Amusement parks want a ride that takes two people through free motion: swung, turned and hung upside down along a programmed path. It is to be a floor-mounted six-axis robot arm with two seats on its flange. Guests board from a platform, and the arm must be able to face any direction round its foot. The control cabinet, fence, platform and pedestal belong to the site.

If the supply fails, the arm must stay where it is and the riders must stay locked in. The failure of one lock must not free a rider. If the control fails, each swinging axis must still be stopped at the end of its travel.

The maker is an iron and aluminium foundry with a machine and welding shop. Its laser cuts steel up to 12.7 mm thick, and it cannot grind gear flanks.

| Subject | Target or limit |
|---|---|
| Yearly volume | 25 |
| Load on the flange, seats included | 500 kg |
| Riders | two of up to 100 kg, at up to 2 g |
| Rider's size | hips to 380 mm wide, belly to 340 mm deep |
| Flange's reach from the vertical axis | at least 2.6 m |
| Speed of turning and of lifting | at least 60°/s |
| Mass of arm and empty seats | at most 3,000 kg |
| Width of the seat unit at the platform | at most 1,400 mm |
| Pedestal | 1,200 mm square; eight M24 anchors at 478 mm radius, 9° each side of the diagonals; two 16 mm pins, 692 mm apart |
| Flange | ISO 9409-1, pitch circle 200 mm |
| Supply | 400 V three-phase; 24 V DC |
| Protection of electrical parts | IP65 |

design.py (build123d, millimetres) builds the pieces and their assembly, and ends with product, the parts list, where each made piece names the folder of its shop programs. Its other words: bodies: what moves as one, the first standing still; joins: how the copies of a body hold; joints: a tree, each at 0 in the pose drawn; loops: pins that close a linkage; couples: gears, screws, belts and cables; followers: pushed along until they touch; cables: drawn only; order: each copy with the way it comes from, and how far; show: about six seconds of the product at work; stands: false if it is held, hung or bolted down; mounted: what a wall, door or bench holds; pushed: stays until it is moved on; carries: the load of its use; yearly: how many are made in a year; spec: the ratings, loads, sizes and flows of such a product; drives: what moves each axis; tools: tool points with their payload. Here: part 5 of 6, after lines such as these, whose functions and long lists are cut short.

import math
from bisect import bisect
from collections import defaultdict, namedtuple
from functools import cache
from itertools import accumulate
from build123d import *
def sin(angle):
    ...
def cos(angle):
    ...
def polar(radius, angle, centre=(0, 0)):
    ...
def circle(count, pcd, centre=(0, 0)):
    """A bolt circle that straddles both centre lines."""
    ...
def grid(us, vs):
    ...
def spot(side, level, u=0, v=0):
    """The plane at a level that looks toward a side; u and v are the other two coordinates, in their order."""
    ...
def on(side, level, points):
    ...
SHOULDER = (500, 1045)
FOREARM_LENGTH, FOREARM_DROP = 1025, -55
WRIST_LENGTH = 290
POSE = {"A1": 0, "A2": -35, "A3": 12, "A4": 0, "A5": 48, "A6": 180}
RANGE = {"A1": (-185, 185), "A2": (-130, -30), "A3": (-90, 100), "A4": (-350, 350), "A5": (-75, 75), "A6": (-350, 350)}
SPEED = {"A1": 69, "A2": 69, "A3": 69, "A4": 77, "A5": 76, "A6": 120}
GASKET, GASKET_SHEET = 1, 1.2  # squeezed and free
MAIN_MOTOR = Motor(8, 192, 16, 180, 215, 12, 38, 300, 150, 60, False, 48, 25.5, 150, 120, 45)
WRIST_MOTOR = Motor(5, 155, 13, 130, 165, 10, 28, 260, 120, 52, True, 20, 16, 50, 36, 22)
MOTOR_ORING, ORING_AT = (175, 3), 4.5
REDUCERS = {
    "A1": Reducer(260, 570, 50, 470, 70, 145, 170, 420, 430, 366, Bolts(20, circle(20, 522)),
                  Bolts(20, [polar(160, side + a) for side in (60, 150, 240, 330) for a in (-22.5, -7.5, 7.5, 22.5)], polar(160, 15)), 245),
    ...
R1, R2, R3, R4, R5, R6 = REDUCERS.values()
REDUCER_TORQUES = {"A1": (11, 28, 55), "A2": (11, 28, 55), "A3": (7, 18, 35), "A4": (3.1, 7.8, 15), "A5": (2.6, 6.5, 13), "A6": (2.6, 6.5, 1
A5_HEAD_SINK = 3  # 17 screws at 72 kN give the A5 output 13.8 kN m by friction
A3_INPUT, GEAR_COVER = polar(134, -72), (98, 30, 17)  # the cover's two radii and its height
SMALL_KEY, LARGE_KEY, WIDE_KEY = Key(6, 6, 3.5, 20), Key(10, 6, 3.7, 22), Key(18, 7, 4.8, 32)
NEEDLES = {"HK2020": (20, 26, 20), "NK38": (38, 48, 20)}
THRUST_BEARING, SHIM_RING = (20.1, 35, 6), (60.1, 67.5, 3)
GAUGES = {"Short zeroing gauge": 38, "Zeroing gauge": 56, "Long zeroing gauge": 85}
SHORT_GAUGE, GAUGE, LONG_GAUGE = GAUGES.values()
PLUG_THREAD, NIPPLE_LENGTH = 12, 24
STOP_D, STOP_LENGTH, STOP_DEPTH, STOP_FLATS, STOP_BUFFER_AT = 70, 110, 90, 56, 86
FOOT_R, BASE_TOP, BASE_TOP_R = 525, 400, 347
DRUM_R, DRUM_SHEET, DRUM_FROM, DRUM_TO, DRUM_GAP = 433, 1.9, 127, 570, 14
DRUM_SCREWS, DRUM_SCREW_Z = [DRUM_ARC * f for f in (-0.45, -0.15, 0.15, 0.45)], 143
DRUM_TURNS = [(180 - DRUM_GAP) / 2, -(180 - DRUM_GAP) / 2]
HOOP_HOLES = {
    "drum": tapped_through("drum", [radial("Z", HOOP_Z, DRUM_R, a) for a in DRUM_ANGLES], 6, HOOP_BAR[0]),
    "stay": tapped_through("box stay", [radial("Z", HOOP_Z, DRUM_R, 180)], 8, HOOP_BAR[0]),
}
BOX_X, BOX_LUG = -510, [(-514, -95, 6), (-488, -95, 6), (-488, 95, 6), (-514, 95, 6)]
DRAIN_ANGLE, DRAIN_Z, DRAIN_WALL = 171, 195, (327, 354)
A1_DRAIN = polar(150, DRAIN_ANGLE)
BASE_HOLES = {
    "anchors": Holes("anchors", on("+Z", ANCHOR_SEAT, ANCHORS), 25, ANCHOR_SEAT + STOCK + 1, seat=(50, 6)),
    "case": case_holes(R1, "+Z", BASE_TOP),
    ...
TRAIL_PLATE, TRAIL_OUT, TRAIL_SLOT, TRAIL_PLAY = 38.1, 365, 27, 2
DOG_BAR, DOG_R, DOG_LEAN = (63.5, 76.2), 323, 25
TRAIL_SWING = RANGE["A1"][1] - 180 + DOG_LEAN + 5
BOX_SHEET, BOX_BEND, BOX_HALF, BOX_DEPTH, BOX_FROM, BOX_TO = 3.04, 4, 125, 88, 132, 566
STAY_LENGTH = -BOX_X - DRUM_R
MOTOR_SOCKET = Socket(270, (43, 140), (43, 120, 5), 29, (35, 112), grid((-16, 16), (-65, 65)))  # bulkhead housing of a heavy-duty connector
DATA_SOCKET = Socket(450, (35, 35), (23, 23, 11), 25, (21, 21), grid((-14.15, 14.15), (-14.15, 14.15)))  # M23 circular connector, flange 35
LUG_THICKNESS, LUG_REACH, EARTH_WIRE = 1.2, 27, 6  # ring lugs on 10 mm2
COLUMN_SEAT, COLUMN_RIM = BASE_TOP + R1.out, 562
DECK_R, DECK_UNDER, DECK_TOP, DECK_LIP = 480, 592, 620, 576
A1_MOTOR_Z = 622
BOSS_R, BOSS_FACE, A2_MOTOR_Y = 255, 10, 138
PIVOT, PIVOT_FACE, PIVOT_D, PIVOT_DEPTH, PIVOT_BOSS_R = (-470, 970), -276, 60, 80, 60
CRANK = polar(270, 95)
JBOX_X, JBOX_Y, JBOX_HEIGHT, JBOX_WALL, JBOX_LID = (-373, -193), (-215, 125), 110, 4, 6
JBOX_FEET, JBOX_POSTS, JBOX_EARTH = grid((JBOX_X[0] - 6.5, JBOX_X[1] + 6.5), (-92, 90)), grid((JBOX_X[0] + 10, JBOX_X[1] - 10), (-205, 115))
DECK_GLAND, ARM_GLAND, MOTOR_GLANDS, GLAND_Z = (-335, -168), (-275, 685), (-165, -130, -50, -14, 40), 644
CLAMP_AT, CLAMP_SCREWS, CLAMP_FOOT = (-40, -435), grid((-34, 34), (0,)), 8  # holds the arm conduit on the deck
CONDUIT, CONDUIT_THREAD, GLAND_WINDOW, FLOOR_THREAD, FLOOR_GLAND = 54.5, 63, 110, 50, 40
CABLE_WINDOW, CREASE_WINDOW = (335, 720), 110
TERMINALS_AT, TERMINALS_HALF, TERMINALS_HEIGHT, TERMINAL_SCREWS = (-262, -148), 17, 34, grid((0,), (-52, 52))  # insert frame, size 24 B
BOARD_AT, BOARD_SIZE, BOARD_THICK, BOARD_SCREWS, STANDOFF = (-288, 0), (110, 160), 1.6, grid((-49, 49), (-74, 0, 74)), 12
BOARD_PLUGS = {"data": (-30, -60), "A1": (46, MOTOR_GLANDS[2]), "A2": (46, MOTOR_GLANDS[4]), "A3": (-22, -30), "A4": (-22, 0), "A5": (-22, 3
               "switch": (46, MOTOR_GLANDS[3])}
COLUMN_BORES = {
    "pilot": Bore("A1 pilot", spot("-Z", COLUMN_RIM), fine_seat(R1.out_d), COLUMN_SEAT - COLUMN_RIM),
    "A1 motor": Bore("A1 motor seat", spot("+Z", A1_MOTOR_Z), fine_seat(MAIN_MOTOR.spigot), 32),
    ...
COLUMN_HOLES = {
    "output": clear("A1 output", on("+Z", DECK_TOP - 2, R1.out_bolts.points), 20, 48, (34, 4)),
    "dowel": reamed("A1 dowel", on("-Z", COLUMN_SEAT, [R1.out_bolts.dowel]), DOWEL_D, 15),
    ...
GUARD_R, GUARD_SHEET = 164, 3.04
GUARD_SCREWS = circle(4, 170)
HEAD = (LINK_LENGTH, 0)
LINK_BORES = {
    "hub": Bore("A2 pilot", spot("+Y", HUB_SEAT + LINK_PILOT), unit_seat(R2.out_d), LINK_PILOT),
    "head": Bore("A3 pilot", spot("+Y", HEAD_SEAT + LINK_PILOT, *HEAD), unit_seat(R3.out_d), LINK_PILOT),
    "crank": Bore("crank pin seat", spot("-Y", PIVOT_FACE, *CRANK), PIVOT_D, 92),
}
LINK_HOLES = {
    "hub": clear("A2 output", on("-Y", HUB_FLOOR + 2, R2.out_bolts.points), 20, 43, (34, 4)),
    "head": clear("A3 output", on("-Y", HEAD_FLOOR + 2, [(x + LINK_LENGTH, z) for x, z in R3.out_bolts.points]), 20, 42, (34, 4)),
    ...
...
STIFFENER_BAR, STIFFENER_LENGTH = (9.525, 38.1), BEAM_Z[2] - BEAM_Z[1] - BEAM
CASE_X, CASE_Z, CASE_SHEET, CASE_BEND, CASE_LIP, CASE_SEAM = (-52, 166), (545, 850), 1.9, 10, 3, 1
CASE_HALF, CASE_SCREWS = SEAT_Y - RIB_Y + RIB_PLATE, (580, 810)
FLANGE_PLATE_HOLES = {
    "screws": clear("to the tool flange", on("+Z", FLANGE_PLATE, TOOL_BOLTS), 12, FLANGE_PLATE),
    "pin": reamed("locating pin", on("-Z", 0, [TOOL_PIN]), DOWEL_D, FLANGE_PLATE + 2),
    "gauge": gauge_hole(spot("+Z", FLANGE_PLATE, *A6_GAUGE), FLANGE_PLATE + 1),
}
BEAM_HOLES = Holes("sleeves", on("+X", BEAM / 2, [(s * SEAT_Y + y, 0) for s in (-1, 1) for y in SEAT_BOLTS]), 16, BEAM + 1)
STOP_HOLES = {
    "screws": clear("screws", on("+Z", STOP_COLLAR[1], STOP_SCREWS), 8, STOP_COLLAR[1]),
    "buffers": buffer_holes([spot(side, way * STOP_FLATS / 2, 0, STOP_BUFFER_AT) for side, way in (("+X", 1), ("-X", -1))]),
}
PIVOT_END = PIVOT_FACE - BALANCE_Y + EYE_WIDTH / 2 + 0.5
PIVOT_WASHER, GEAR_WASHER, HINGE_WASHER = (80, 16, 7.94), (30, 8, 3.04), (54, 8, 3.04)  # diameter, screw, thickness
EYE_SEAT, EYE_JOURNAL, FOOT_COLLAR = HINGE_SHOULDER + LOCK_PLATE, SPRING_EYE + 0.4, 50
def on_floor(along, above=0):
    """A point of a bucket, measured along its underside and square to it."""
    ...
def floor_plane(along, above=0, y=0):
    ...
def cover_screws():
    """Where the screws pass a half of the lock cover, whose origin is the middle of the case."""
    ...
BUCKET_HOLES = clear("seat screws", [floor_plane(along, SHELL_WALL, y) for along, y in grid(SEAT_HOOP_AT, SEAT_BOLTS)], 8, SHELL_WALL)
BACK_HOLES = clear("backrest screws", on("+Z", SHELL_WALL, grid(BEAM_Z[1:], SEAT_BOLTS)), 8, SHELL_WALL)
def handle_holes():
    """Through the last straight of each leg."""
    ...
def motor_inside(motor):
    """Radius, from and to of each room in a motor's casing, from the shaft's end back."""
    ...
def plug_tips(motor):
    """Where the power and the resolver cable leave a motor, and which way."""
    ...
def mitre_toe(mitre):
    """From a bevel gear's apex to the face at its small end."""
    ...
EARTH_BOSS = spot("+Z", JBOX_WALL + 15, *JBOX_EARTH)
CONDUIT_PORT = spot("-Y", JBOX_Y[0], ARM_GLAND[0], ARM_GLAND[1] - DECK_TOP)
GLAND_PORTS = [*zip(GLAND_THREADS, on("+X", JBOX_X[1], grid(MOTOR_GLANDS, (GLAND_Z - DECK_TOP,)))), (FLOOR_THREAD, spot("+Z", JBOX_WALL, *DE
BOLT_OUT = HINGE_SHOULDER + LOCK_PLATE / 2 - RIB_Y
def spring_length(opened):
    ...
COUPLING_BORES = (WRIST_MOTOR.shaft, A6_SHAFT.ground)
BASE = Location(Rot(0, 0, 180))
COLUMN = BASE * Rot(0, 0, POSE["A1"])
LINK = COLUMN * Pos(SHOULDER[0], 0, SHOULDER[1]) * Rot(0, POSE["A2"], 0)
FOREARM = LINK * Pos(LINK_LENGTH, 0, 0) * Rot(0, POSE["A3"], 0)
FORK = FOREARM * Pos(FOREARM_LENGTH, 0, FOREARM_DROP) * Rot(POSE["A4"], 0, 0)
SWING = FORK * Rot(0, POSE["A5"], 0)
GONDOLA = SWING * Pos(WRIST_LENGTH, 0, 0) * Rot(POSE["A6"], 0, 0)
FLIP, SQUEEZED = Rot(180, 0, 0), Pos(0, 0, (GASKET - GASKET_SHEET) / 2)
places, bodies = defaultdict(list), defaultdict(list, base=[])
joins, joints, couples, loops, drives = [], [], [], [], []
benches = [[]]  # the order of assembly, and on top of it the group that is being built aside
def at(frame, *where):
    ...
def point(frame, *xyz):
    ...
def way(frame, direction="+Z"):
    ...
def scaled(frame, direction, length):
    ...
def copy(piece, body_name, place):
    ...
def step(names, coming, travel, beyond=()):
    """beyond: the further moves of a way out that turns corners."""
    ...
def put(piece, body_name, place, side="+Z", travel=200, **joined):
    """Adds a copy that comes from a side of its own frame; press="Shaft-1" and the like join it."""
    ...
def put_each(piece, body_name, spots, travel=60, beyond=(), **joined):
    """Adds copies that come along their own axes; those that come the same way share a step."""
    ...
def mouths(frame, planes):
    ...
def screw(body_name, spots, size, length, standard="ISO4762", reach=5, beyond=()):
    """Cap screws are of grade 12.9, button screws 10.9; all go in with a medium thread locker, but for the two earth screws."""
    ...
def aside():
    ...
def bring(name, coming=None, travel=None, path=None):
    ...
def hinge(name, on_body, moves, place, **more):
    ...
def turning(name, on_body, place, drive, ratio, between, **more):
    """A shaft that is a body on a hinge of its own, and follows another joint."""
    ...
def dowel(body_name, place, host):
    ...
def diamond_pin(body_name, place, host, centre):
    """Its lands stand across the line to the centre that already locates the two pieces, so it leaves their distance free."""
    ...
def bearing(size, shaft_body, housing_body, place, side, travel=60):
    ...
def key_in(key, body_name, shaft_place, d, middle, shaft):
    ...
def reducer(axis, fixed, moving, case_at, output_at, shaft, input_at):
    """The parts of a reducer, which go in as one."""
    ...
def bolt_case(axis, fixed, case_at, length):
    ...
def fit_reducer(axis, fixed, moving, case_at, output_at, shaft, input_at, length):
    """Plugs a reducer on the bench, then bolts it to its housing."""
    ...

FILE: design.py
def motor_parts(kind, fixed, shaft, place, rotor_at, rotor=None):
    rooms = motor_inside(MAIN_MOTOR if kind == "Main" else WRIST_MOTOR)
    return [copy(f"{kind} motor casing", fixed, place), copy(rotor or f"{kind} motor rotor", shaft, rotor_at), copy(f"{kind} motor stator", fixed, place), copy(f"{kind} motor brake", fixed, place),
            copy(f"{kind} motor resolver", fixed, place * Pos(0, 0, rooms["resolver"][1])), *(copy(f"{kind} motor bearing", fixed, place * Pos(0, 0, rooms[k][1])) for k in ("front", "rear"))]


def bolt_motor(axis, motor, fixed, place, parts, length, **more):
    screw(fixed, mouths(place, on("-Z", -motor.flange, circle(4, motor.pcd))), motor.screw, length, reach=motor.length)
    # rated holds at full speed; at rest A1 to A3 give 10.6 kN m for good. The controller keeps both figures within the reducer's
    gain = REDUCERS[axis].ratio * (0.85 if motor is MAIN_MOTOR else 0.8)
    rated, peak = (round(min(torque * gain, 1000 * limit), -1) for torque, limit in zip((motor.rated, motor.peak), REDUCER_TORQUES[axis]))
    drives.append({"joint": axis, "by": [parts[2], parts[1]], "rated": rated, "peak": peak, "speed": SPEED[axis], "brake": True, **more})


def main_motor(axis, fixed, place):
    aside()
    parts = motor_parts("Main", fixed, f"{axis} rotor", place, place)
    step(parts, None, 0)
    put("Motor O-ring", fixed, place * Pos(0, 0, ORING_AT), travel=90)
    bring(f"{axis} motor", way(place, "-Z"), 320)
    joins.append([parts[1], f"{axis} reducer input-1", "press"])  # a keyed push fit
    bolt_motor(axis, MAIN_MOTOR, fixed, place, parts, 35)
    turning(f"{axis} rotor", fixed, place, axis, REDUCERS[axis].ratio, [f"{axis} reducer input-1", f"{axis} reducer output-1"], unit=True)


def stop_pin(body_name, frame, seat, buffer="Crush buffer"):
    place = frame * seat.mouth.location
    put("Stop pin", body_name, place, travel=STOP_DEPTH + 10)
    screw(body_name, mouths(place, STOP_HOLES["screws"]), 8, 30, reach=STOP_LENGTH)
    put_each(buffer, body_name, mouths(place, STOP_HOLES["buffers"]), 15)


def set_screw(body_name, hub_at, mouth, hub_d, shaft_d, size, length):
    screw(body_name, mouths(hub_at, [mouth.offset(length - (hub_d - shaft_d) / 2)]), size, length, "ISO4026")


def earth(body_name, place):
    put("Earth lug", body_name, place, travel=20)
    screw(body_name, [place * Pos(0, 0, LUG_THICKNESS)], 8, 14, "ISO7380")


def end_washer(body_name, place, length=16):
    put("Gear washer", body_name, place, travel=10)
    screw(body_name, [place * Pos(0, 0, GEAR_WASHER[2])], 8, length, "ISO7380")


def drum_half(k):
    """Screws a half of the drum to the base and to the hoop, which goes in with the first."""
    put("Drum half", "base", BASE * Rot(0, 0, DRUM_TURNS[k]), "+X", 450)
    for holes in (BASE_HOLES["drum"], HOOP_HOLES["drum"]):
        if holes is HOOP_HOLES["drum"] and not k:
            put("Drum hoop", "base", BASE, travel=60)
        screw("base", [p * Pos(0, 0, DRUM_SHEET) for p in mouths(BASE, holes)[k * len(DRUM_SCREWS):][:len(DRUM_SCREWS)]], 6, 12, "ISO7380")


def meshed(mate, place, mitre):
    """Turns a bevel gear about its axis until a gap faces its mate's tooth."""
    seen = [Vector(way(a.inverse() * b)) for a, b in ((mate, place), (place, mate))]
    return place * Rot(0, 0, sum(math.degrees(math.atan2(v.Y, v.X)) for v in seen) + 180 / mitre.teeth)


for axis, on_body, moves, place in (("A1", "base", "column", at(COLUMN, "+Z", COLUMN_SEAT)), ("A2", "column", "link arm", at(LINK, "+Y", 0)), ("A3", "link arm", "forearm", at(FOREARM, "+Y", 0)),
                                    ("A4", "forearm", "wrist", at(FORK, "+X", 0)), ("A5", "wrist", "swing", at(SWING, "+Y", 0)), ("A6", "swing", "gondola", at(GONDOLA, "+X", 0))):
    hinge(axis, on_body, moves, place, range=[end - POSE[axis] for end in RANGE[axis]])

# ---------------------------------------------------------------- assembly: base and A1
A1_MOTOR = at(COLUMN, "-Z", A1_MOTOR_Z) * Rot(0, 0, 90)
A2_MOTOR = at(COLUMN, "-Y", A2_MOTOR_Y, *SHOULDER) * Rot(0, 0, 270)
A3_MOTOR = at(FOREARM, "-Y", A3_MOTOR_Y, *A3_INPUT)
put("Base", "base", BASE)
(DRAIN,) = mouths(BASE, BASE_HOLES["drain"])
put("Hose nipple", "base", DRAIN * Pos(0, 0, DRAIN_WALL[0] - DRAIN_WALL[1]) * FLIP, travel=15)
put("Drain plug", "base", DRAIN, travel=15)
diamond_pin("base", *mouths(BASE, BASE_HOLES["case dowel"]), "Base-1", BASE)
case_at = at(BASE, "+Z", BASE_TOP)
fit_reducer("A1", "base", "column", case_at, at(COLUMN, "+Z", BASE_TOP), "A1 rotor", A1_MOTOR, 80)
aside()
put("Trailing ring", "trailing stop", case_at)
put("Stop dog", "trailing stop", case_at * Rot(0, 0, 180) * Pos(DOG_R, 0, TRAIL_PLATE), weld="Trailing ring-1")
bring("trailing stop", way(BASE), 260)
put_each("Ring screw", "base", mouths(BASE, BASE_HOLES["trail"]), 40)
hinge("trailing stop", "base", "trailing stop", case_at, range=[-TRAIL_SWING, TRAIL_SWING])
drum_half(0)
aside()
put("Column", "column", COLUMN)
diamond_pin("column", *mouths(COLUMN, COLUMN_HOLES["dowel"]), "Column-1", COLUMN)
stop_pin("column", COLUMN, COLUMN_BORES["A1 stop"])
bring("column", way(BASE), 220)
screw("column", mouths(COLUMN, COLUMN_HOLES["output"]), 20, 80, reach=720)
put_each("Oil plug", "column", mouths(COLUMN, COLUMN_HOLES["filler"]), 15)
main_motor("A1", "column", A1_MOTOR)

# ---------------------------------------------------------------- A2 and the link arm
case_at = at(COLUMN, "-Y", BOSS_FACE, *SHOULDER)
diamond_pin("column", *mouths(COLUMN, COLUMN_HOLES["case dowel"]), "Column-1", LINK)
fit_reducer("A2", "column", "link arm", case_at, at(LINK, "-Y", BOSS_FACE), "A2 rotor", A2_MOTOR, 65)
stop_pin("column", COLUMN, COLUMN_BORES["A2 stop"])
aside()
put("Link arm", "link arm", LINK)
for name, centre in (("hub dowel", LINK), ("head dowel", FOREARM)):
    diamond_pin("link arm", *mouths(LINK, LINK_HOLES[name]), "Link arm-1", centre)
bring("link arm", way(LINK, "-Y"), 120)
screw("link arm", mouths(LINK, LINK_HOLES["hub"]), 20, 80)
main_motor("A2", "column", A2_MOTOR)
guard_at = A2_MOTOR * spot("-Z", MAIN_MOTOR.cap_length - MAIN_MOTOR.length).location
put("Motor guard", "column", guard_at, travel=100)
screw("column", mouths(guard_at, on("+Z", GUARD_SHEET, GUARD_SCREWS)), 5, 10, "ISO7380")

# ---------------------------------------------------------------- A3 and the forearm, which is built complete on the bench
APEX_BACK = at(FORK, "-X", APEX)
LEFT_CROSS, RIGHT_CROSS, CENTRE_CROSS = at(FORK, "+Y", 0, APEX), at(FORK, "-Y", 0, APEX), at(FORK, "-Y", 0)
A5_BEVEL, A6_BEVEL = meshed(LEFT_CROSS, APEX_BACK, LARGE_MITRE), meshed(RIGHT_CROSS, APEX_BACK, SMALL_MITRE)
A4_LINE, A5_LINE, A6_LINE = at(FOREARM, "+X", 0, *SHAFTS), *(place * FLIP * Pos(0, 0, -APEX_X) for place in (A5_BEVEL, A6_BEVEL))
aside()
put("Forearm", "forearm", FOREARM)
for name, centre in (("A3 dowel", FOREARM), ("A4 dowel", FORK)):
    diamond_pin("forearm", *mouths(FOREARM, FOREARM_HOLES[name]), "Forearm-1", centre)
case_at = at(FOREARM, "-Y", A3_FACE)
fit_reducer("A3", "forearm", "link arm", case_at, at(LINK, "-Y", A3_FACE, *HEAD), "A3 rotor", A3_MOTOR, 70)
stop_pin("forearm", FOREARM, FOREARM_BORES["stop"], "Slim crush buffer")
for name, side in (("hose left", "+Y"), ("hose right", "-Y")):
    put("Conduit holder", "forearm", *mouths(FOREARM, FOREARM_HOLES[name]), travel=20)
    screw("forearm", [p * Pos(0, 0, 4) for p in mouths(FOREARM, FOREARM_HOLES[f"{side} holder"])], 5, 12)
main_motor("A3", "forearm", A3_MOTOR)

# ---------------------------------------------------------------- A4: reducer and outer tube
case_at = A4_LINE * Pos(0, 0, FOREARM_FRONT)
fit_reducer("A4", "forearm", "wrist", case_at, at(FORK, "+X", FORK_BACK - R4.out), "A4 shaft", case_at, 50)
aside()
put("A4 tube", "A4 shaft", A4_LINE)
put("Needle bearing NK38", "A4 shaft", A4_LINE * Pos(0, 0, A4_TUBE.start), "-Z", 30, press="A4 tube-1")
rings = bearing("61912", "A4 shaft", "forearm", A4_LINE * Pos(0, 0, BULKHEAD_FACE), "-Z", 70)
joins.append([rings[0], "A4 tube-1", "press"])
put("Shim ring", "A4 shaft", A4_LINE * Pos(0, 0, BULKHEAD_FACE - SHIM_RING[2]), "-Z", 60)
for middle in A4_TUBE.keys:
    key_in(A4_TUBE.key, "A4 shaft", A4_LINE, A4_TUBE.ground, middle, "A4 tube-1")
bring("A4 shaft", way(A4_LINE, "-Z"), 900)
for place in mouths(FOREARM, FOREARM_HOLES["keepers"]):
    end_washer("forearm", place)
put("A4 pulley", "A4 shaft", A4_LINE * Pos(0, 0, BELT_PLANES["A4"]), "-Z", 60, press="A4 tube-1")
turning("A4 shaft", "forearm", A4_LINE * Pos(0, 0, BULKHEAD_FACE), "A4", R4.ratio, ["A4 reducer input-1", "A4 reducer output-1"], unit=True)

# ---------------------------------------------------------------- the wrist
def cartridge(name, housing, place, bevel, holes_at):
    """A cross shaft with its bevel gear, in two ball bearings; foil shims under the flange set the mesh and aren't drawn."""
    aside()
    shaft = put("Cross shaft", name, place)
    first = bearing("6204", name, housing, place * Pos(0, 0, MITRE_BACK), "-Z")
    sleeve = put("Bearing cartridge", housing, holes_at, travel=150)
    second = bearing("6204", name, housing, place * Pos(0, 0, CARTRIDGE_END - WIDE_6204), "+Z")
    joins.extend([ring_, host, "press"] for pair in (first, second) for ring_, host in zip(pair, (shaft, sleeve)))
    for middle in (MITRE_KEY, GEAR_KEY):
        key_in(SMALL_KEY, name, place, BORE_6204, middle, shaft)
    gear = put(bevel, name, place, "-Z", 50, press=shaft)
    bring(name, way(place), 170)
    screw(housing, mouths(holes_at, CARTRIDGE_HOLES), 6, 45)
    return gear, sleeve


def transfer_gear(name, place):
    gear = put("Transfer gear", name, place, travel=40)
    end_washer(name, place * Pos(0, 0, GEAR_TO))
    return gear


def cheek_cover(name, side, sign):
    """Closes a cheek; the cover carries the idler."""
    axis_at, face_at = at(FORK, side, 0, -GEAR_STEP) * Rot(0, 0, 180 / TEETH), at(FORK, side, sign * CHEEK_OUT)
    put_each("Cover dowel", "wrist", [p * Pos(0, 0, -8) for p in mouths(FORK, FORK_HOLES[f"{side} dowels"])], 20, press="Wrist fork-1")
    put("Cover gasket", "wrist", face_at * SQUEEZED, travel=40)
    aside()
    cover = put("Cheek cover", "wrist", face_at * Pos(0, 0, GASKET))
    aside()
    gear = put("Idler gear", name, axis_at)
    rings = bearing("6204", "wrist", name, axis_at * Pos(0, 0, IDLER_FACE - WIDE_6204), "-Z", 30)
    put("Idler pin", "wrist", axis_at, "-Z", 45, press=[cover, rings[0]])
    joins.append([rings[1], gear, "press"])
    put("Support washer", "wrist", axis_at * Pos(0, 0, IDLER_FACE), travel=30)
    bring(f"{name} gear", way(axis_at, "-Z"), 45)
    screw("wrist", mouths(face_at * Pos(0, 0, GASKET), COVER_HOLES["idler"]), 8, 20, "ISO7380")
    put_each("Oil plug", "wrist", mouths(face_at * Pos(0, 0, GASKET), COVER_HOLES["plug"]), 15)
    bring(name, way(face_at), 60)
    screw("wrist", mouths(face_at * Pos(0, 0, GASKET), COVER_HOLES["screws"]), 6, 25)
    return gear, axis_at * Pos(0, 0, IDLER_FACE - WIDE_6204 / 2)


aside()
put("Wrist fork", "wrist", FORK)
diamond_pin("wrist", *mouths(FORK, FORK_HOLES["dowel"]), "Wrist fork-1", FORK)
aside()
put("A5 tube", "A5 shaft", A5_LINE)
for z, side, travel in ((A5_TUBE.start + STEADY_DEPTH - NEEDLES["HK2020"][2], "-Z", STEADY_DEPTH + 10), (A5_TUBE.start, "-Z", 30), (A5_TUBE.end - NEEDLES["HK2020"][2], "+Z", 30)):
    put("Needle bearing HK2020", "A5 shaft", A5_LINE * Pos(0, 0, z), side, travel, press="A5 tube-1")
put("Shaft seal", "wrist", APEX_BACK * Pos(0, 0, INPUT_RING[1] - INPUT_SEAL[2]), "-Z", 60, press="Input ring-1")
key_in(A5_TUBE.key, "A5 shaft", A5_LINE, A5_TUBE.ground, A5_TUBE.keys[1], "A5 tube-1")
aside()
put("Input ring", "wrist", APEX_BACK)
rings = bearing("6010", "A5 shaft", "wrist", APEX_BACK * Pos(0, 0, INPUT_RING[0]), "-Z")
joins.append([rings[1], "Input ring-1", "press"])
put("Tube bevel gear", "A5 shaft", A5_BEVEL, "-Z", 60, press=[rings[0], "A5 tube-1"])
bring("input ring", way(APEX_BACK, "-Z"), 60)
aside()
put("A6 shaft", "A6 shaft", A6_LINE)
put("Thrust bearing", "A6 shaft", A6_BEVEL * Pos(0, 0, MITRE_BACK), "-Z", 50)
key_in(A6_SHAFT.key, "A6 shaft", A6_LINE, A6_SHAFT.ground, A6_SHAFT.keys[1], "A6 shaft-1")
a6_bevel = put("Small bevel gear", "A6 shaft", A6_BEVEL, "-Z", 50, press="A6 shaft-1")
bring("A6 shaft", way(A6_LINE), 1050)
bring("wrist shafts", way(APEX_BACK), 120)
joins.append(["Input ring-1", "Wrist fork-1", "press"])
left_bevel, _ = cartridge("left cross shaft", "wrist", LEFT_CROSS, "Large bevel gear", LEFT_CROSS)
right_bevel, _ = cartridge("right cross shaft", "wrist", RIGHT_CROSS, "Small bevel gear", RIGHT_CROSS)
bring("wrist", way(FORK, "+X"), 1050)
screw("wrist", mouths(FORK, FORK_HOLES["output"]), 16, 55)
for side, way_in in (("-Y", 1), ("+Y", -1)):
    place = at(FORK, side, BLOCK_Y + way_in * BLOCK_THICK / 2)
    put("Stop block", "wrist", place, "+Y", 30)
    screw("wrist", mouths(place, BLOCK_HOLES["screws"]), 16, 45)
    put_each("Buffer", "wrist", mouths(place, BLOCK_HOLES["buffer"]), 25)
aside()
put("Swing housing", "swing", SWING)
diamond_pin("swing", *mouths(SWING, SWING_HOLES["dowel"]), "Swing housing-1", SWING)
bring("swing housing", way(SWING, "+X"), 300)
centre_bevel, trunnion = cartridge("centre cross shaft", "swing", CENTRE_CROSS, "Small bevel gear", at(SWING, "-Y", 0))
put("Trunnion seal", "wrist", at(FORK, "-Y", TRUNNION_SEAL[2] - CHEEK_SEAT), travel=60, press="Wrist fork-1")
rings = bearing("61824", "swing", "wrist", at(FORK, "-Y", -CHEEK_SEAT), "+Z")
joins += [[rings[0], trunnion, "press"], [rings[1], "Wrist fork-1", "press"]]
for place in mouths(FORK, FORK_HOLES["keepers"]):
    end_washer("wrist", place)
case_at, output_at, A5_INPUT = at(FORK, "-Y", A5_SEAT), at(SWING, "-Y", A5_SEAT), at(FORK, "+Y", 0)
step(reducer("A5", "wrist", "swing", case_at, output_at, "A5 input", A5_INPUT), way(A5_INPUT), 140)
screw("wrist", mouths(case_at, on("-Z", 0, R5.case_bolts.points)), 8, 30)
screw("swing", mouths(output_at, on("-Z", A5_HEAD_SINK, R5.out_bolts.points)), R5.out_bolts.size, 120)
A6_INPUT, case_at = meshed(CENTRE_CROSS, at(SWING, "+X", 0), SMALL_MITRE), at(SWING, "+X", A6_SEAT)
aside()
step(reducer("A6", "swing", "gondola", case_at, at(GONDOLA, "+X", A6_SEAT - WRIST_LENGTH), "A6 input", A6_INPUT), None, 0)
nose_bevel = put("Small bevel gear", "A6 input", A6_INPUT, "-Z", 50)
end_washer("A6 input", at(A6_INPUT, "-Z", mitre_toe(SMALL_MITRE)), 20)
bring("A6 reducer", way(case_at), 230)
bolt_case("A6", "swing", case_at, 30)
gears = {name: transfer_gear(name, place) for name, place in (("A5 input", A5_INPUT), ("left cross shaft", LEFT_CROSS), ("centre cross shaft", CENTRE_CROSS), ("right cross shaft", RIGHT_CROSS))}
(left_idler, left_at), (right_idler, right_at) = cheek_cover("left idler", "+Y", 1), cheek_cover("right idler", "-Y", -1)
put_each("Relief valve", "wrist", mouths(FORK, FORK_HOLES["valve"]), 15)
MID_SHAFT = Pos(0, 0, CARTRIDGE_SEAT)
# the wrist is a differential: A4 also turns the A5 and A6 shafts, and A5 the A6 train; each couple and each drive's "with" names one axis only
turning("A5 input", "wrist", A5_INPUT * MID_SHAFT, "A5", R5.ratio, ["A5 reducer input-1", "A5 reducer output-1"], unit=True)
turning("left idler", "wrist", left_at, "A5 input", -1, [left_idler, gears["A5 input"]])
turning("left cross shaft", "wrist", LEFT_CROSS * MID_SHAFT, "left idler", -1, [gears["left cross shaft"], left_idler])
turning("A5 shaft", "wrist", A5_BEVEL * Pos(0, 0, INPUT_RING[0]), "left cross shaft", -1, ["Tube bevel gear-1", left_bevel])
turning("A6 input", "swing", A6_INPUT * MID_SHAFT, "A6", R6.ratio, ["A6 reducer input-1", "A6 reducer output-1"], unit=True)
turning("centre cross shaft", "swing", CENTRE_CROSS * MID_SHAFT, "A6 input", -1, [centre_bevel, nose_bevel])
turning("right idler", "wrist", right_at, "centre cross shaft", -1, [right_idler, gears["centre cross shaft"]])
turning("right cross shaft", "wrist", RIGHT_CROSS * MID_SHAFT, "right idler", -1, [gears["right cross shaft"], right_idler])
turning("A6 shaft", "wrist", A6_BEVEL * Pos(0, 0, INPUT_RING[0]), "right cross shaft", -1, [a6_bevel, right_bevel])
TOOL = at(GONDOLA, "+X", 0)
aside()
put("Tool flange", "gondola", TOOL)
diamond_pin("gondola", at(TOOL, "-Z", TOOL_PILOT - TOOL_THICK, *R6.out_bolts.dowel), "Tool flange-1", TOOL)
dowel("gondola", *mouths(TOOL, TOOL_HOLES["pin"]), "Tool flange-1")
bring("tool flange", way(TOOL), 60)
screw("gondola", mouths(TOOL, TOOL_HOLES["output"]), 10, 35)

# ---------------------------------------------------------------- behind the elbow: pulleys, belts, motors and hood
key_in(A5_TUBE.key, "A5 shaft", A5_LINE, A5_TUBE.ground, A5_TUBE.keys[0], "A5 tube-1")
place = A5_LINE * Pos(0, 0, BELT_PLANES["A5"])
put("A5 pulley", "A5 shaft", place, "-Z", 90)
set_screw("A5 shaft", place, A5_PULLEY_SCREW, PULLEY_HUB, A5_TUBE.ground, 6, 8)
put("Thrust bearing", "A6 shaft", A6_LINE * Pos(0, 0, COUPLING_FROM + COUPLING_LENGTH), "-Z", 40)
key_in(A6_SHAFT.key, "A6 shaft", A6_LINE, A6_SHAFT.ground, A6_SHAFT.keys[0], "A6 shaft-1")
place = A6_LINE * Pos(0, 0, COUPLING_FROM)
put("Coupling", "A6 shaft", place, "-Z", 60)
for mouth, d in zip(COUPLING_SCREWS, COUPLING_BORES):
    set_screw("A6 shaft", place, mouth, COUPLING_D, d, 8, 10)
# the belts are hung on their shafts' pulleys before the plate goes on; each motor's pulley slides into them with the slide pushed inward
BELTS = {axis: [copy("Toothed belt", "forearm", A4_LINE * Pos(0, 0, BELT_PLANES[axis] + (PULLEY_WIDTH - BELT_WIDTH + k * (BELT_TRACK + PULLEY_FLANGE)) / 2) * Rot(0, 0, 90 * sign)) for k in (1, -1)]
         for axis, sign in (("A4", -1), ("A5", 1))}
benches[-1] += [{"put": [belt], "in_place": "wound"} for pair in BELTS.values() for belt in pair]
PLATE = at(FOREARM, "-X", FOREARM_BACK, *SHAFTS)
round_at, relieved_at = mouths(FOREARM, FOREARM_HOLES["dowels"])
dowel("forearm", round_at, "Forearm-1")
diamond_pin("forearm", relieved_at, "Forearm-1", round_at)
put("Motor plate", "forearm", PLATE, travel=130)
screw("forearm", mouths(PLATE, PLATE_HOLES["screws"]), 10, 35)
WRIST_MOTORS = {axis: at(FOREARM, "+X", FOREARM_BACK - PLATE_THICK - behind, 0, FOREARM_DROP + above)
                for axis, above, behind in (("A4", -BELT_CENTRES, SLIDE_THICK), ("A5", BELT_CENTRES, SLIDE_THICK), ("A6", 0, SPACER_LENGTH))}
for axis, sign in (("A4", -1), ("A5", 1)):
    place, far = WRIST_MOTORS[axis], BELT_PLANES[axis] + PULLEY_WIDTH - FOREARM_BACK + PLATE_THICK + SLIDE_THICK
    slide_at, pulley_at = place * Pos(0, 0, SLIDE_THICK) * FLIP * Rot(0, 0, 90 + 90 * sign), place * Pos(0, 0, far) * FLIP
    aside()
    parts = motor_parts("Wrist", "forearm", f"{axis} rotor", place, place, "Belt motor rotor")
    step(parts, None, 0)
    pulley = put("Motor pulley", f"{axis} rotor", pulley_at, "-Z", 100)
    set_screw(f"{axis} rotor", pulley_at, PULLEY_SCREW, PULLEY_HUB, WRIST_MOTOR.shaft, 8, 12)
    put("Motor slide", "forearm", slide_at, "-Z", 110)
    bolt_motor(axis, WRIST_MOTOR, "forearm", place, parts, 25, **({"with": "A4"} if axis == "A5" else {}))
    bring(f"{axis} motor", way(place, "-Z"), 120)
    put_each("Slide washer", "forearm", mouths(slide_at, on("+Z", SLIDE_THICK, SLIDE_SCREWS)), 10)
    screw("forearm", mouths(slide_at, on("+Z", SLIDE_THICK + 2, SLIDE_SCREWS)), 10, 30)
    screw("forearm", [p * Pos(0, 0, 5) for p in mouths(slide_at, SLIDE_JACKS)], 6, 30)
    turning(f"{axis} rotor", "forearm", place, f"{axis} shaft", None, [pulley, f"{axis} pulley-1"], belt=BELTS[axis][0])
put_each("Window plug", "forearm", mouths(FOREARM, FOREARM_HOLES["window"]), 25, press="Forearm-1")
place = FOREARM * FOREARM_BORES["window"].mouth.location
put("Belt lid", "forearm", place, travel=25)
screw("forearm", mouths(place, LID_HOLES), 6, 25)
put("Motor spacer", "forearm", PLATE * Pos(0, 0, PLATE_THICK), travel=120)
parts = motor_parts("Wrist", "forearm", "A6 shaft", WRIST_MOTORS["A6"], A6_LINE * Pos(0, 0, FOREARM_BACK - PLATE_THICK - SPACER_LENGTH))
step(parts, way(PLATE), 120)
bolt_motor("A6", WRIST_MOTOR, "forearm", WRIST_MOTORS["A6"], parts, 130, **{"with": "A5"})
put_each("Stud", "forearm", [p * Pos(0, 0, -15) for p in mouths(PLATE, PLATE_HOLES["posts"])], POST_LENGTH)
put_each("Hood post", "forearm", mouths(PLATE, PLATE_HOLES["posts"]), POST_LENGTH + 20)
put("Hood", "forearm", FOREARM, "-X", 480)
put_each("Hood washer", "forearm", mouths(FOREARM, HOOD_HOLES), 10)
screw("forearm", [p * Pos(0, 0, 2) for p in mouths(FOREARM, HOOD_HOLES)], 8, 20, "ISO7380")
bring("arm", way(LINK, "+Y"), 700)
screw("link arm", mouths(LINK, LINK_HOLES["head"]), 20, 80)
for piece, name, frame, holes in (("Zeroing gauge", "column", COLUMN, COLUMN_HOLES["gauge"]), ("Zeroing gauge", "link arm", LINK, LINK_HOLES["A2 gauge"]),
                                  ("Zeroing gauge", "link arm", LINK, LINK_HOLES["A3 gauge"]), ("Short zeroing gauge", "wrist", FORK, FORK_HOLES["gauge"]),
                                  ("Long zeroing gauge", "swing", SWING, SWING_HOLES["gauge"])):
    put_each(piece, name, mouths(frame, holes), GAUGES[piece] + 5)

# ---------------------------------------------------------------- boxes, board and drum
JBOX = COLUMN * Pos(0, 0, DECK_TOP)
aside()
put("Junction box", "column", JBOX)
for size, mouth in GLAND_PORTS[:-1]:
    put(f"Cable gland M{size}", "column", JBOX * mouth.location, travel=15)
earth("column", JBOX * EARTH_BOSS.location)
TERMINALS = JBOX * Pos(*TERMINALS_AT, JBOX_WALL + STANDOFF)
put("Terminal block", "column", TERMINALS, travel=130)
screw("column", mouths(TERMINALS, on("+Z", 4, TERMINAL_SCREWS)), 3, 10, reach=100)
BOARD = JBOX * Pos(*BOARD_AT, JBOX_WALL + STANDOFF)
put("Converter board", "column", BOARD, travel=120)
screw("column", mouths(BOARD, on("+Z", BOARD_THICK, BOARD_SCREWS)), 3, 8)
bring("junction box", path=[scaled(COLUMN, "+Z", 30), scaled(COLUMN, "+X", 30), scaled(COLUMN, "+Z", 800)])
screw("column", mouths(JBOX, on("+Z", JBOX_WALL, JBOX_FEET)), 6, 16)
put(f"Cable gland M{CONDUIT_THREAD}", "column", JBOX * CONDUIT_PORT.location, travel=45)
put("Lid gasket", "column", JBOX * Pos(0, 0, JBOX_HEIGHT) * SQUEEZED, travel=20)
put("Junction lid", "column", JBOX * Pos(0, 0, JBOX_HEIGHT + GASKET), travel=20)
screw("column", mouths(JBOX, on("+Z", JBOX_HEIGHT + GASKET + JBOX_LID, JBOX_POSTS)), 6, 16)
put("Conduit clamp", "column", JBOX * Pos(*CLAMP_AT), travel=40)
screw("column", [p * Pos(0, 0, CLAMP_FOOT) for p in mouths(COLUMN, COLUMN_HOLES["clamp"])], 8, 20, "ISO7380")
drum_half(1)
earth("base", *mouths(BASE, BASE_HOLES["earth"]))
(STAY,) = mouths(BASE, HOOP_HOLES["stay"])
put("Stud", "base", STAY * Pos(0, 0, -12), travel=30)
put("Box stay", "base", STAY, travel=40)
aside()
put("Connector box", "base", BASE)
for name, socket in (("Motor socket", MOTOR_SOCKET), ("Data socket", DATA_SOCKET)):
    put(name, "base", at(BASE, "-X", BOX_X - BOX_SHEET, 0, socket.z), travel=30)
    screw("base", mouths(BASE, on("+X", BOX_X, [(y, z + socket.z) for y, z in socket.screws])), 4, 10)
bring("connector box", way(BASE, "-X"), 130)
screw("base", [p * Pos(0, 0, BOX_SHEET) for p in (*mouths(BASE, BASE_HOLES["box"]), STAY * Pos(0, 0, STAY_LENGTH))], 8, 14, "ISO7380")


# ---------------------------------------------------------------- counterbalance
def toward(frame, y, start, end):
    """A frame at start whose x points to end, both given as (x, z)."""
    return frame * Pos(start[0], y, start[1]) * Rot(0, -math.degrees(math.atan2(end[1] - start[1], end[0] - start[0])), 0)

def cylinder_joints(name, on_body, other_body, barrel_at, rod_at, **more):
    hinge(f"{name} swing", on_body, f"{name} barrel", at(barrel_at, "+Y", 0))
    joints.append({"name": f"{name} stroke", "type": "slide", "on": f"{name} barrel", "moves": f"{name} rod", "at": point(barrel_at, 0, 0, 0), "axis": way(barrel_at, "+X"), **more})
    loops.append({"between": [f"{name} rod", other_body], "at": point(rod_at, 0, 0, 0), "axis": way(rod_at, "+Y")})


crank_now = (COLUMN.inverse() * LINK * Pos(CRANK[0], 0, CRANK[1])).position
BARREL = toward(COLUMN, BALANCE_Y, PIVOT, (crank_now.X, crank_now.Z))
extended = math.dist(PIVOT, (crank_now.X, crank_now.Z))
PIVOTS = [("column", COLUMN * COLUMN_BORES["pivot"].mouth.location, "Column-1"), ("link arm", LINK * LINK_BORES["crank"].mouth.location, "Link arm-1")]
for name, place, host in PIVOTS:
    put("Pivot pin", name, place, travel=100, press=host)
step([copy("Balance barrel", "balance barrel", BARREL), copy("Balance rod", "balance rod", BARREL * Pos(extended, 0, 0)),
      *(copy("Accumulator", "balance barrel", place) for place in mouths(BARREL, VESSEL_PORTS)), copy("Pressure gauge", "balance barrel", BARREL * GAUGE_PORT.location),
      copy("Pressure switch", "balance barrel", BARREL * SWITCH_PORT.location)], way(BARREL, "-Y"), 200)
for name, place, _ in PIVOTS:
    put("Pivot washer", name, place * Pos(0, 0, PIVOT_END), travel=20)
    screw(name, [place * Pos(0, 0, PIVOT_END + PIVOT_WASHER[2])], 16, 30)
cylinder_joints("balance", "column", "link arm", BARREL, BARREL * Pos(extended, 0, 0),
                range=[round(end + ROD_LENGTH - extended, 1) for end in (BARREL_BORE[0], BARREL_BORE[1] - 40)])

# ---------------------------------------------------------------- gondola: the frame is MAG welded
put("Centring ring", "gondola", TOOL, travel=20)
aside()
put("Flange plate", "gondola", TOOL)
BEAMS = [GONDOLA * Pos(HINGE[0], 0, z) * Rot(0, 90 * (k == 0), 0) for k, z in enumerate(BEAM_Z)]
beams = [put("Cross beam", "gondola", place, "+X" if k else "+Z", 60, weld="Flange plate-1") for k, place in enumerate(BEAMS[:2])]
ribs = [put("Seat rib" if seat * y > 0 else "Inner rib", "gondola", at(GONDOLA, "-Y", seat + y), "+X", 100, weld=beams) for seat in (-SEAT_Y, SEAT_Y) for y in (RIB_PLATE - RIB_Y, RIB_Y)]
beams.append(put("Cross beam", "gondola", BEAMS[2], "+Y", 1150, weld=ribs))
for place, beam in zip(BEAMS, beams):
    put_each("Beam sleeve", "gondola", mouths(place, BEAM_HOLES), BEAM + 5, weld=beam)
RIM = GONDOLA * Pos(RIM_CORNER[0], 0, RIM_CORNER[1]) * Rot(0, -RIM_RISE, 0)
FLOOR, HOOPS = RIM * floor_plane(0).location, []
for side, sign, outer, inner in (("-Y", -1, *ribs[:2]), ("+Y", 1, ribs[3], ribs[2])):
    put("Back bracket", "gondola", GONDOLA * Pos(0, sign * SEAT_Y, 0), "-X", 40, weld=beams)
    put("Head stay", "gondola", at(GONDOLA, "+X", FRAME_FRONT - RIB_PLATE, sign * SEAT_Y), "+Y", 30, weld=beams[2])
    HOOPS.append(put("Seat hoop", "gondola", FLOOR * Pos(sum(SEAT_HOOP_AT) * (sign < 0), 0, -SEAT_HOOP / 2) * Rot(0, 0, 90 - 90 * sign), "+Y", 600, weld=[inner, *HOOPS]))
    put("Bumper lug", "gondola", at(FLOOR, "-Y", sign * (CASE_HALF + BUMPER_LENGTH + RIB_PLATE / 2) + RIB_PLATE / 2), "-Y", 60, weld=HOOPS[-1])
    stiffener_at = Pos(FRAME_FRONT - BEAM_CORNER - STIFFENER_BAR[0] / 2, sign * (SEAT_Y + RIB_Y - RIB_PLATE - STIFFENER_BAR[1] / 2), sum(BEAM_Z[1:]) / 2)
    put("Rib stiffener", "gondola", GONDOLA * stiffener_at, "+X", 60, weld=[outer, *beams[1:]])
    put("Foot pin", "gondola", at(GONDOLA, side, sign * (SEAT_Y + EYE_SEAT), *SPRING_FOOT), travel=20, weld=outer)
for place, beam in zip(BEAMS, beams):
    put_each("Beam cap", "gondola", [at(place, side, sign * BEAM_LENGTH / 2) for side, sign in (("+Y", 1), ("-Y", -1))], 25, press=beam)
bring("gondola frame", way(TOOL), 60)
screw("gondola", mouths(TOOL, FLANGE_PLATE_HOLES["screws"]), 12, 40, reach=400)
put_each("Long zeroing gauge", "gondola", mouths(TOOL, FLANGE_PLATE_HOLES["gauge"]), LONG_GAUGE + 5)
DOCK = at(GONDOLA, "-Z", BEAM_Z[0] - BEAM / 2, HINGE[0], -SEAT_Y)
put("Docking socket", "gondola", DOCK, travel=40)
screw("gondola", mouths(DOCK, on("-Z", -BEAM, grid((0,), SEAT_BOLTS))), 8, 90, "ISO7380")
for name, sign in (("right", -1), ("left", 1)):
    seat = GONDOLA * Pos(0, sign * SEAT_Y, 0)
    outward, inward = ("+Y", "-Y")[::sign]
    rim, back = RIM * Pos(0, sign * SEAT_Y, 0), seat * Plane((FRAME_FRONT, 0, 0), (0, 0, 1), (1, 0, 0)).location
    aside()
    shell = put("Seat shell", "gondola", rim)
    rear_strip, front_strip = (rim * floor_plane(along, SHELL_WALL).location for along in SEAT_HOOP_AT)
    put("Clamp strip", "gondola", rear_strip, travel=220, glue=shell)
    aside()
    strip = put("Clamp strip", "gondola", front_strip)
    put("Horn fin", "gondola", at(rim, "-Y", RIB_PLATE / 2, *on_floor(SEAT_HOOP_AT[1], SHELL_WALL + RIB_PLATE)), "+Y", 30, weld=strip)
    bring(f"{name} horn", way(front_strip), 220)
    joins.append([strip, shell, "glue"])
    put("Seat cushion", "gondola", rim, travel=260, glue=shell)
    bring(f"{name} seat", way(FLOOR, "+X"), 700)
    screw("gondola", [p * Pos(0, 0, -SHELL_WALL - BEAM_WALL) * FLIP for p in mouths(rim, BUCKET_HOLES)], 8, 20, reach=SEAT_HOOP)
    for y, rib in zip((-1, 1), ribs[1 + sign:]):
        put("Side bolster", "gondola", rim * Pos(0, y * (RIB_Y - RIB_PLATE / 2), 0), (0.5, 0, 1), 200, glue=rib)
    aside()
    shell = put("Back shell", "gondola", back)
    for z in BEAM_Z[1:]:
        put("Clamp strip", "gondola", back * Pos(z, 0, SHELL_WALL), travel=60, glue=shell)
    put("Back cushion", "gondola", back, travel=60, glue=shell)
    bring(f"{name} backrest", way(GONDOLA), 700)
    screw("gondola", [p * Pos(0, 0, -SHELL_WALL - BEAM) * FLIP for p in mouths(back, BACK_HOLES)], 8, 90)
    bumper_at = at(FLOOR, outward, sign * CASE_HALF, *BUMPER_AT)
    put("Bumper", "gondola", bumper_at, "-Y" if sign < 0 else "+Y", 150)
    screw("gondola", [bumper_at * Pos(0, 0, -RIB_PLATE) * FLIP, bumper_at * Pos(0, 0, BUMPER_LENGTH + RIB_PLATE)], 10, 25)
    sensor_at = at(seat, outward, sign * RIB_Y, *SENSOR_AT)
    put("Lever sensor", "gondola", sensor_at, travel=40)
    put("Sensor nut", "gondola", sensor_at * Pos(0, 0, -RIB_PLATE) * FLIP, travel=20)
    # the restraint, with a ratchet at the inner end of its shaft and a locking gas spring at the outer
    moving, pivot = f"{name} restraint", seat * Pos(HINGE[0], 0, HINGE[1])
    aside()
    shaft = put("Hinge shaft", moving, pivot)
    cheeks = [put("Restraint cheek", moving, at(pivot, side, s * y), travel=170, weld=shaft)
              for y in (RESTRAINT_HALF - RESTRAINT_TUBE / 2 - CHEEK_PLATE, RESTRAINT_HALF + RESTRAINT_TUBE / 2) for side, s in (("+Y", 1), ("-Y", -1))]
    tube = put("Restraint tube", moving, pivot, "+X", 100, weld=cheeks)
    pad = copy("Restraint pad", moving, pivot)
    benches[-1].append({"put": [pad], "in_place": "poured"})
    joins.append([pad, tube, "overmould"])
    feet = mouths(pivot, handle_holes())
    put_each("Grab handle", moving, [foot * Pos(0, HANDLE_SPAN / 2, 0) * Rot(0, 0, 90) for foot in feet[::2]], 30)
    screw(moving, [foot * Pos(0, 0, -RESTRAINT_TUBE) * FLIP for foot in feet], 6, 50)
    for side, s, piece in ((inward, -sign, "Lock sector"), (outward, sign, "Spring lever")):
        put("Flange bearing", "gondola", at(pivot, side, s * RIB_Y), travel=50)
        plate = put(piece, moving, at(pivot, "-Y", s * (HINGE_SHOULDER + LOCK_PLATE / 2) + LOCK_PLATE / 2), "+Z" if s < 0 else "-Z", 20)
        put("Hinge washer", moving, at(pivot, side, s * (HINGE_SHOULDER + LOCK_PLATE)), travel=10)
        screw(moving, [at(pivot, side, s * (HINGE_SHOULDER + LOCK_PLATE + HINGE_WASHER[2]))], 8, 16, "ISO7380")
    top = polar(LEVER_R, LEVER_ANGLE, HINGE)
    put("Lever pin", moving, at(seat, outward, sign * EYE_SEAT, *top), "-Z", 30, press=plate)
    from_behind = [scaled(GONDOLA, "-X", 140), scaled(GONDOLA, "+Z", 820)]
    bring(moving, path=from_behind)
    screw("gondola", [at(pivot, side, s * (RIB_Y - RIB_PLATE), 0, z) for side, s in (("-Y", 1), ("+Y", -1)) for z in HINGE_BOLTS], 12, 25, beyond=from_behind)
    put("Headrest", "gondola", seat, travel=240, glue=f"Head stay-{len(places['Lock sector'])}")
    actuator_at = at(pivot, inward, -sign * RIB_Y) * Rot(0, 0, 180 * (sign < 0))
    lock = [copy("Bolt actuator", "gondola", actuator_at), copy("Lock bolt", f"{name} bolt", at(pivot, "-Y", -sign * (RIB_Y + BOLT_OUT)))]
    step(lock, way(GONDOLA), 120)
    screw("gondola", mouths(actuator_at, on("-Z", -RIB_PLATE, ACTUATOR_SCREWS)), 8, 20)
    spring_at = toward(seat, sign * SPRING_Y, top, SPRING_FOOT)
    step([copy("Gas spring barrel", f"{name} spring barrel", spring_at), copy("Gas spring rod", f"{name} spring rod", spring_at * Pos(spring_length(0), 0, 0))], way(seat, outward), 60)
    for body_name, place in (("gondola", SPRING_FOOT), (moving, top)):
        end_washer(body_name, at(seat, outward, sign * (EYE_SEAT + EYE_JOURNAL), *place))
    hinge(moving, "gondola", moving, at(pivot, "-Y", 0), range=[0, RESTRAINT_OPEN], after={f"{name} bolt": ACTUATOR_STROKE}, holds_by=[f"Lock sector-{len(places['Lock sector'])}", lock[1]])
    joints.append({"name": f"{name} bolt", "type": "slide", "on": "gondola", "moves": f"{name} bolt", "at": point(places["Lock bolt"][-1], 0, BOLT_CORE[0], 0), "axis": way(GONDOLA),
                   "range": [0, ACTUATOR_STROKE], "holds_by": lock})
    cylinder_joints(f"{name} spring", moving, "gondola", spring_at, spring_at * Pos(spring_length(0), 0, 0), range=[0, round(spring_length(RESTRAINT_OPEN) - spring_length(0), 2)])

for angle in (0, 180):
    place = GONDOLA * Pos(sum(CASE_X) / 2, 0, 0) * Rot(0, 0, angle)
    put("Lock cover", "gondola", place, travel=320)
    screw("gondola", mouths(place, cover_screws()), 5, 10, "ISO7380")

# ---------------------------------------------------------------- cables
# Rails, all from the control cabinet:
#   drive power   six fused servo drives, 400 V three-phase; A1-A3 31 A, and 110 A for a second; A4-A6 13 A and 40 A   motor socket
#   brakes        24 V DC, 6 x 1.3 A, fused, from the two-channel safety board                                          motor socket
#   electronics   24 V DC, 0.4 A; the converter board has its fuse, and makes 12 V, and 3.3 V for each channel          data socket
#   gondola       24 V DC, 4 A, fused, only while the boarding platform's plug is docked                                docking socket
#   earth         base and junction box on screws of their own; column and forearm through their motors' bare flanges   motor socket
# Loads:
#   A1, A2 motor and brake   drives 1, 2; trunk, terminal block, power cable 4 x 6 + 2 x 1 mm2
#   A3 motor and brake       drive 3; trunk, terminal block, arm conduit, power cable 4 x 6 + 2 x 1 mm2
#   A4-A6 motors and brakes  drives 4-6; trunk, terminal block, arm conduit, power cable 4 x 2.5 + 2 x 1 mm2
#   A1-A6 resolvers and      converter board J2-J7, four screened pairs each (A3-A6 in the arm conduit); two channels read each on their own,
#     winding temperatures   and send it over an RS-485 line each from J1 to the cabinet, which stops the ride if they differ
#   counterbalance switch    converter board J8, both channels; a loss of pressure stops the ride
#   restraint bolts, valves  docking socket, one lead each; without power all four are locked
#   restraint sensors        docking socket; the ride starts only if both bolts report that they are home and both lever sensors see their levers
#   stop buttons             at the operator's desk and the fence; they drop the drives' contactors and the brakes' 24 V in the cabinet
TRUNK, POWER, SIGNAL, LEAD, OIL_HOSE = 28, 14, 6, 5, 16
LOOP_R, LOOP_BOTTOM, LOOP_TOP, LOOP_TURN = 396, 200, 470, 345
cables = []


def laid_along(d, *legs):
    """A cable round corners, each leg given as (body, frame, corners); every bend has a radius of 3.2 diameters."""
    corners = [(name, Vector(point(frame, *corner))) for name, frame, leg in legs for corner in leg]
    ways = [(b - a).normalized() for (_, a), (_, b) in zip(corners, corners[1:])]
    stations = [(*corners[0], ways[0])]
    for (name, corner), before, after in zip(corners[1:], ways, ways[1:]):
        half = before.get_angle(after) / 2
        tangent = 3.2 * d * sin(half) / cos(half)
        stations += [(name, corner - before * tangent, before), (name, corner + after * tangent, after)]
    stations.append((*corners[-1], ways[-1]))
    cables.append({"d": d, "finish": "black rubber", "through": [[name, [round(v, 2) for v in place], [round(v, 4) for v in heading]] for name, place, heading in stations]})


def in_drum(stations, lift=0):
    return [(*polar(LOOP_R, angle), z + lift) for angle, z in stations]


def plug(frame, motor_at, motor, k, lead_in):
    """The last two corners of a cable that ends in a motor's power (0) or resolver (1) plug."""
    tip, heading = (Vector(v) for v in plug_tips(motor)[k])
    return [tuple((frame.inverse() * motor_at * Pos(place)).position) for place in (tip + heading * lead_in, tip)]

def on_board(name):
    (x, y), upright = BOARD_PLUGS[name], BOARD_PLUGS[name][0] < 0
    return BOARD_AT[0] + x + 9 * (not upright), BOARD_AT[1] + y, BOARD_Z + 10 * upright + 6 * (not upright)


BOARD_Z, TERMINALS_TOP = DECK_TOP + JBOX_WALL + STANDOFF + BOARD_THICK, DECK_TOP + JBOX_WALL + STANDOFF + TERMINALS_HEIGHT
BOX_INSIDE, (GLAND_X, GLAND_Y), GLAND_TOP, UNDER_LID = BOX_X + 6, DECK_GLAND, DECK_TOP + JBOX_WALL + FLOOR_GLAND, 705
# the trunk and the data cable lie in a rolling loop in the drum
OUT_AND_BACK = [(angle, LOOP_BOTTOM) for angle in range(240, LOOP_TURN - 20, 20)] + [(LOOP_TURN, LOOP_BOTTOM)], [(LOOP_TURN, LOOP_TOP)] + [(angle, LOOP_TOP) for angle in range(320, 230, -20)]
laid_along(TRUNK, ("base", BASE, [(BOX_INSIDE, 0, MOTOR_SOCKET.z), *in_drum([(180, MOTOR_SOCKET.z), (205, 240), (222, LOOP_BOTTOM), *OUT_AND_BACK[0]])]),
           ("column", COLUMN, [*in_drum(OUT_AND_BACK[1]), (GLAND_X - 4.5, GLAND_Y, LOOP_TOP), (GLAND_X - 4.5, GLAND_Y, GLAND_TOP)]))
laid_along(SIGNAL, ("base", BASE, [(BOX_INSIDE, 0, DATA_SOCKET.z), *in_drum([(180, DATA_SOCKET.z), (195, 330), (210, 260), (224, LOOP_BOTTOM + 22)]),
                                   *in_drum(OUT_AND_BACK[0][:-1], 22), *in_drum([(LOOP_TURN - 6, LOOP_BOTTOM)], 22)]),
           ("column", COLUMN, [*in_drum([(LOOP_TURN - 6, LOOP_TOP), *OUT_AND_BACK[1][1:]], -22), *in_drum([(222, LOOP_TOP - 22)]), (GLAND_X + 14, GLAND_Y + 4, LOOP_TOP),
                               (GLAND_X + 14, GLAND_Y + 4, UNDER_LID - 15), (*on_board("data")[:2], UNDER_LID - 15), on_board("data")]))
# in the junction box the power cores fan out; each bundle is drawn as one lead
laid_along(10, ("column", COLUMN, [(x, GLAND_Y, z) for x, z in ((GLAND_X - 4.5, GLAND_TOP), (GLAND_X - 4.5, UNDER_LID), (TERMINALS_AT[0] - 8, UNDER_LID), (TERMINALS_AT[0] - 8, TERMINALS_TOP))]))
laid_along(OIL_HOSE, ("base", BASE, [(*A1_DRAIN, BASE_TOP - R1.back - NIPPLE_LENGTH), (*A1_DRAIN, DRAIN_Z), (*polar(DRAIN_WALL[0] - NIPPLE_LENGTH, DRAIN_ANGLE), DRAIN_Z)]))
LUG_RISE = EARTH_WIRE / 2 + 0.8
laid_along(EARTH_WIRE, ("base", BASE, [(-DRUM_R - LUG_RISE, 0, DRUM_SCREW_Z + LUG_REACH), (-DRUM_R - LUG_RISE, 0, MOTOR_SOCKET.z - 42), (BOX_INSIDE, 0, MOTOR_SOCKET.z - 42)]))
laid_along(EARTH_WIRE, ("column", COLUMN, [(x, JBOX_EARTH[1], DECK_TOP + EARTH_BOSS.origin.Z + LUG_RISE) for x in (JBOX_EARTH[0] + LUG_REACH, TERMINALS_AT[0] - TERMINALS_HALF)]))
# A1, A2 and the counterbalance's pressure switch
A1_POWER, A2_POWER, A1_SIGNAL, SWITCH_LEAD, A2_SIGNAL = MOTOR_GLANDS
TERMINALS_SIDE, (WINDOW_X, WINDOW_Z) = TERMINALS_AT[0] + TERMINALS_HALF, CABLE_WINDOW
laid_along(POWER, ("column", COLUMN, [(TERMINALS_SIDE, A1_POWER, GLAND_Z), (-130, A1_POWER, GLAND_Z), (-70, -205, 760), *plug(COLUMN, A1_MOTOR, MAIN_MOTOR, 0, 90)]))
laid_along(SIGNAL, ("column", COLUMN, [on_board("A1"), (-160, A1_SIGNAL, GLAND_Z), (-160, A1_SIGNAL, 700), (-110, -190, 790), *plug(COLUMN, A1_MOTOR, MAIN_MOTOR, 1, 40)]))
laid_along(POWER, ("column", COLUMN, [(TERMINALS_SIDE, A2_POWER, GLAND_Z), (-130, A2_POWER, GLAND_Z), (-130, 135, 675), (120, 135, 700), (210, CREASE_WINDOW, WINDOW_Z - 10),
                                      (WINDOW_X, CREASE_WINDOW, WINDOW_Z - 10), (WINDOW_X, 342, WINDOW_Z - 10), *plug(COLUMN, A2_MOTOR, MAIN_MOTOR, 0, 184)]))
laid_along(SIGNAL, ("column", COLUMN, [on_board("A2"), (-160, A2_SIGNAL, GLAND_Z), (-160, 135, 705), (120, 135, 720), (210, CREASE_WINDOW, WINDOW_Z + 10),
                                       (WINDOW_X, CREASE_WINDOW, WINDOW_Z + 10), (WINDOW_X, 342, WINDOW_Z + 10), *plug(COLUMN, A2_MOTOR, MAIN_MOTOR, 1, 164)]))
SWITCH_TOP = SWITCH_PORT.origin.Z + SWITCH_HEIGHT
laid_along(SIGNAL, ("column", COLUMN, [on_board("switch"), (-160, SWITCH_LEAD, GLAND_Z), (-160, SWITCH_LEAD, 800), (-340, -120, 1030), (-520, -190, 1050)]),
           ("balance barrel", BARREL, [(-50, 0, 110), (30, 0, SWITCH_TOP + 12), (PORT_AT, 0, SWITCH_TOP + 45), (PORT_AT, 0, SWITCH_TOP)]))
# the arm conduit runs through the hollow link arm, and loops round the A3 axis
laid_along(8, ("column", COLUMN, [(ARM_GLAND[0] + 14, y, z) for y, z in ((JBOX_Y[0], ARM_GLAND[1] + 13), (-140, ARM_GLAND[1] + 13), (-140, TERMINALS_TOP))]))
for k, axis in enumerate(("A3", "A4", "A5", "A6")):
    level, (x, y, z) = ARM_GLAND[1] - 9 + 6 * k, on_board(axis)
    laid_along(LEAD, ("column", COLUMN, [(ARM_GLAND[0] - 12, JBOX_Y[0], level), (ARM_GLAND[0] - 12, -190, level), (x, -150, level), (x, y, level), (x, y, z)]))
laid_along(CONDUIT, ("column", COLUMN, [(ARM_GLAND[0], JBOX_Y[0], ARM_GLAND[1]), (ARM_GLAND[0], CLAMP_AT[1], ARM_GLAND[1]), (120, CLAMP_AT[1], ARM_GLAND[1]), (380, CLAMP_AT[1], 920)]),
           ("link arm", LINK, [(170, -330, 0), (640, -315, 0), (1060, -310, 0), (1230, -455, -90)]),
           ("forearm", FOREARM, [(130, -470, -200), (HOSE_AT[0], -470, HOSE_AT[1]), (HOSE_AT[0], HOSE_FACE + 9, HOSE_AT[1])]))
# out of the conduit on the forearm's left, round the A3 motor and in under the hood
FAN_OUT = {"A3": (MAIN_MOTOR, A3_MOTOR, 315), "A4": (WRIST_MOTOR, WRIST_MOTORS["A4"], 225), "A5": (WRIST_MOTOR, WRIST_MOTORS["A5"], 45), "A6": (WRIST_MOTOR, WRIST_MOTORS["A6"], 135)}
FAN_WAYS = {"A3": ([], []),
            "A4": ([(160, 205, -245), (-120, 172, -245), (-240, 138, -225)], [(160, 190, -262), (-120, 160, -264), (-240, 126, -255)]),
            "A5": ([(150, 215, 105), (-110, 172, 125), (-215, 135, 145)], [(150, 210, 85), (-110, 185, 100), (-215, 140, 97)]),
            "A6": ([(150, 215, 10), (-110, 180, -10), (-270, 142, -31)], [(150, 200, -8), (-110, 168, -30), (-262, 150, -55), (-320, 124, -79)])}
for axis, (motor, motor_at, angle) in FAN_OUT.items():
    for k, (d, radius) in enumerate(((POWER, 12), (SIGNAL, 19))):
        x, z = polar(radius, angle + 45 * k, HOSE_AT)
        last = plug(FOREARM, motor_at, motor, k, 60 if axis == "A3" else 35)
        laid_along(d, ("forearm", FOREARM, [(x, HOSE_FACE + 9, z), (x, 235, z), *FAN_WAYS[axis][k], *last]))
# the gondola's leads run behind its beams
for name, sign in (("right", -1), ("left", 1)):
    lane, top, behind = sign * 150, HINGE[1] + ACTUATOR_FROM + 50, FLANGE_PLATE - 15
    start = [[(HINGE[0] - 26, -SEAT_Y + sign * y, z), (behind, -SEAT_Y + sign * y, z)] for y, z in ((12, -232), (28, -246), (20, -260))]
    laid_along(SIGNAL, ("gondola", GONDOLA, [*start[0], (behind, lane, -232), (behind, lane, 300), (behind, sign * 8, 400), (behind, sign * 8, HINGE[1] + RATCHET_TIP),
                                             (behind, sign * 14, top), (HINGE[0] - ACTUATOR_SIZE[0] / 2, sign * 14, top)]))
    (x, z), y = SENSOR_AT, sign * (SEAT_Y + 195)
    laid_along(LEAD, ("gondola", GONDOLA, [*start[2], (behind, y, -260), (behind, y, z), (x, y, z), (x, sign * (SEAT_Y + RIB_Y - SENSOR_TAIL), z)]))
    laid_along(SIGNAL, ("gondola", GONDOLA, [*start[1], (behind, sign * (SEAT_Y + 220), -246), (behind, sign * (SEAT_Y + 220), SPRING_FOOT[1]), (behind, sign * (SEAT_Y + SPRING_Y), SPRING_FOOT[1]),
                                             (SPRING_FOOT[0] - SPRING_EYE_R, sign * (SEAT_Y + SPRING_Y), SPRING_FOOT[1])]))
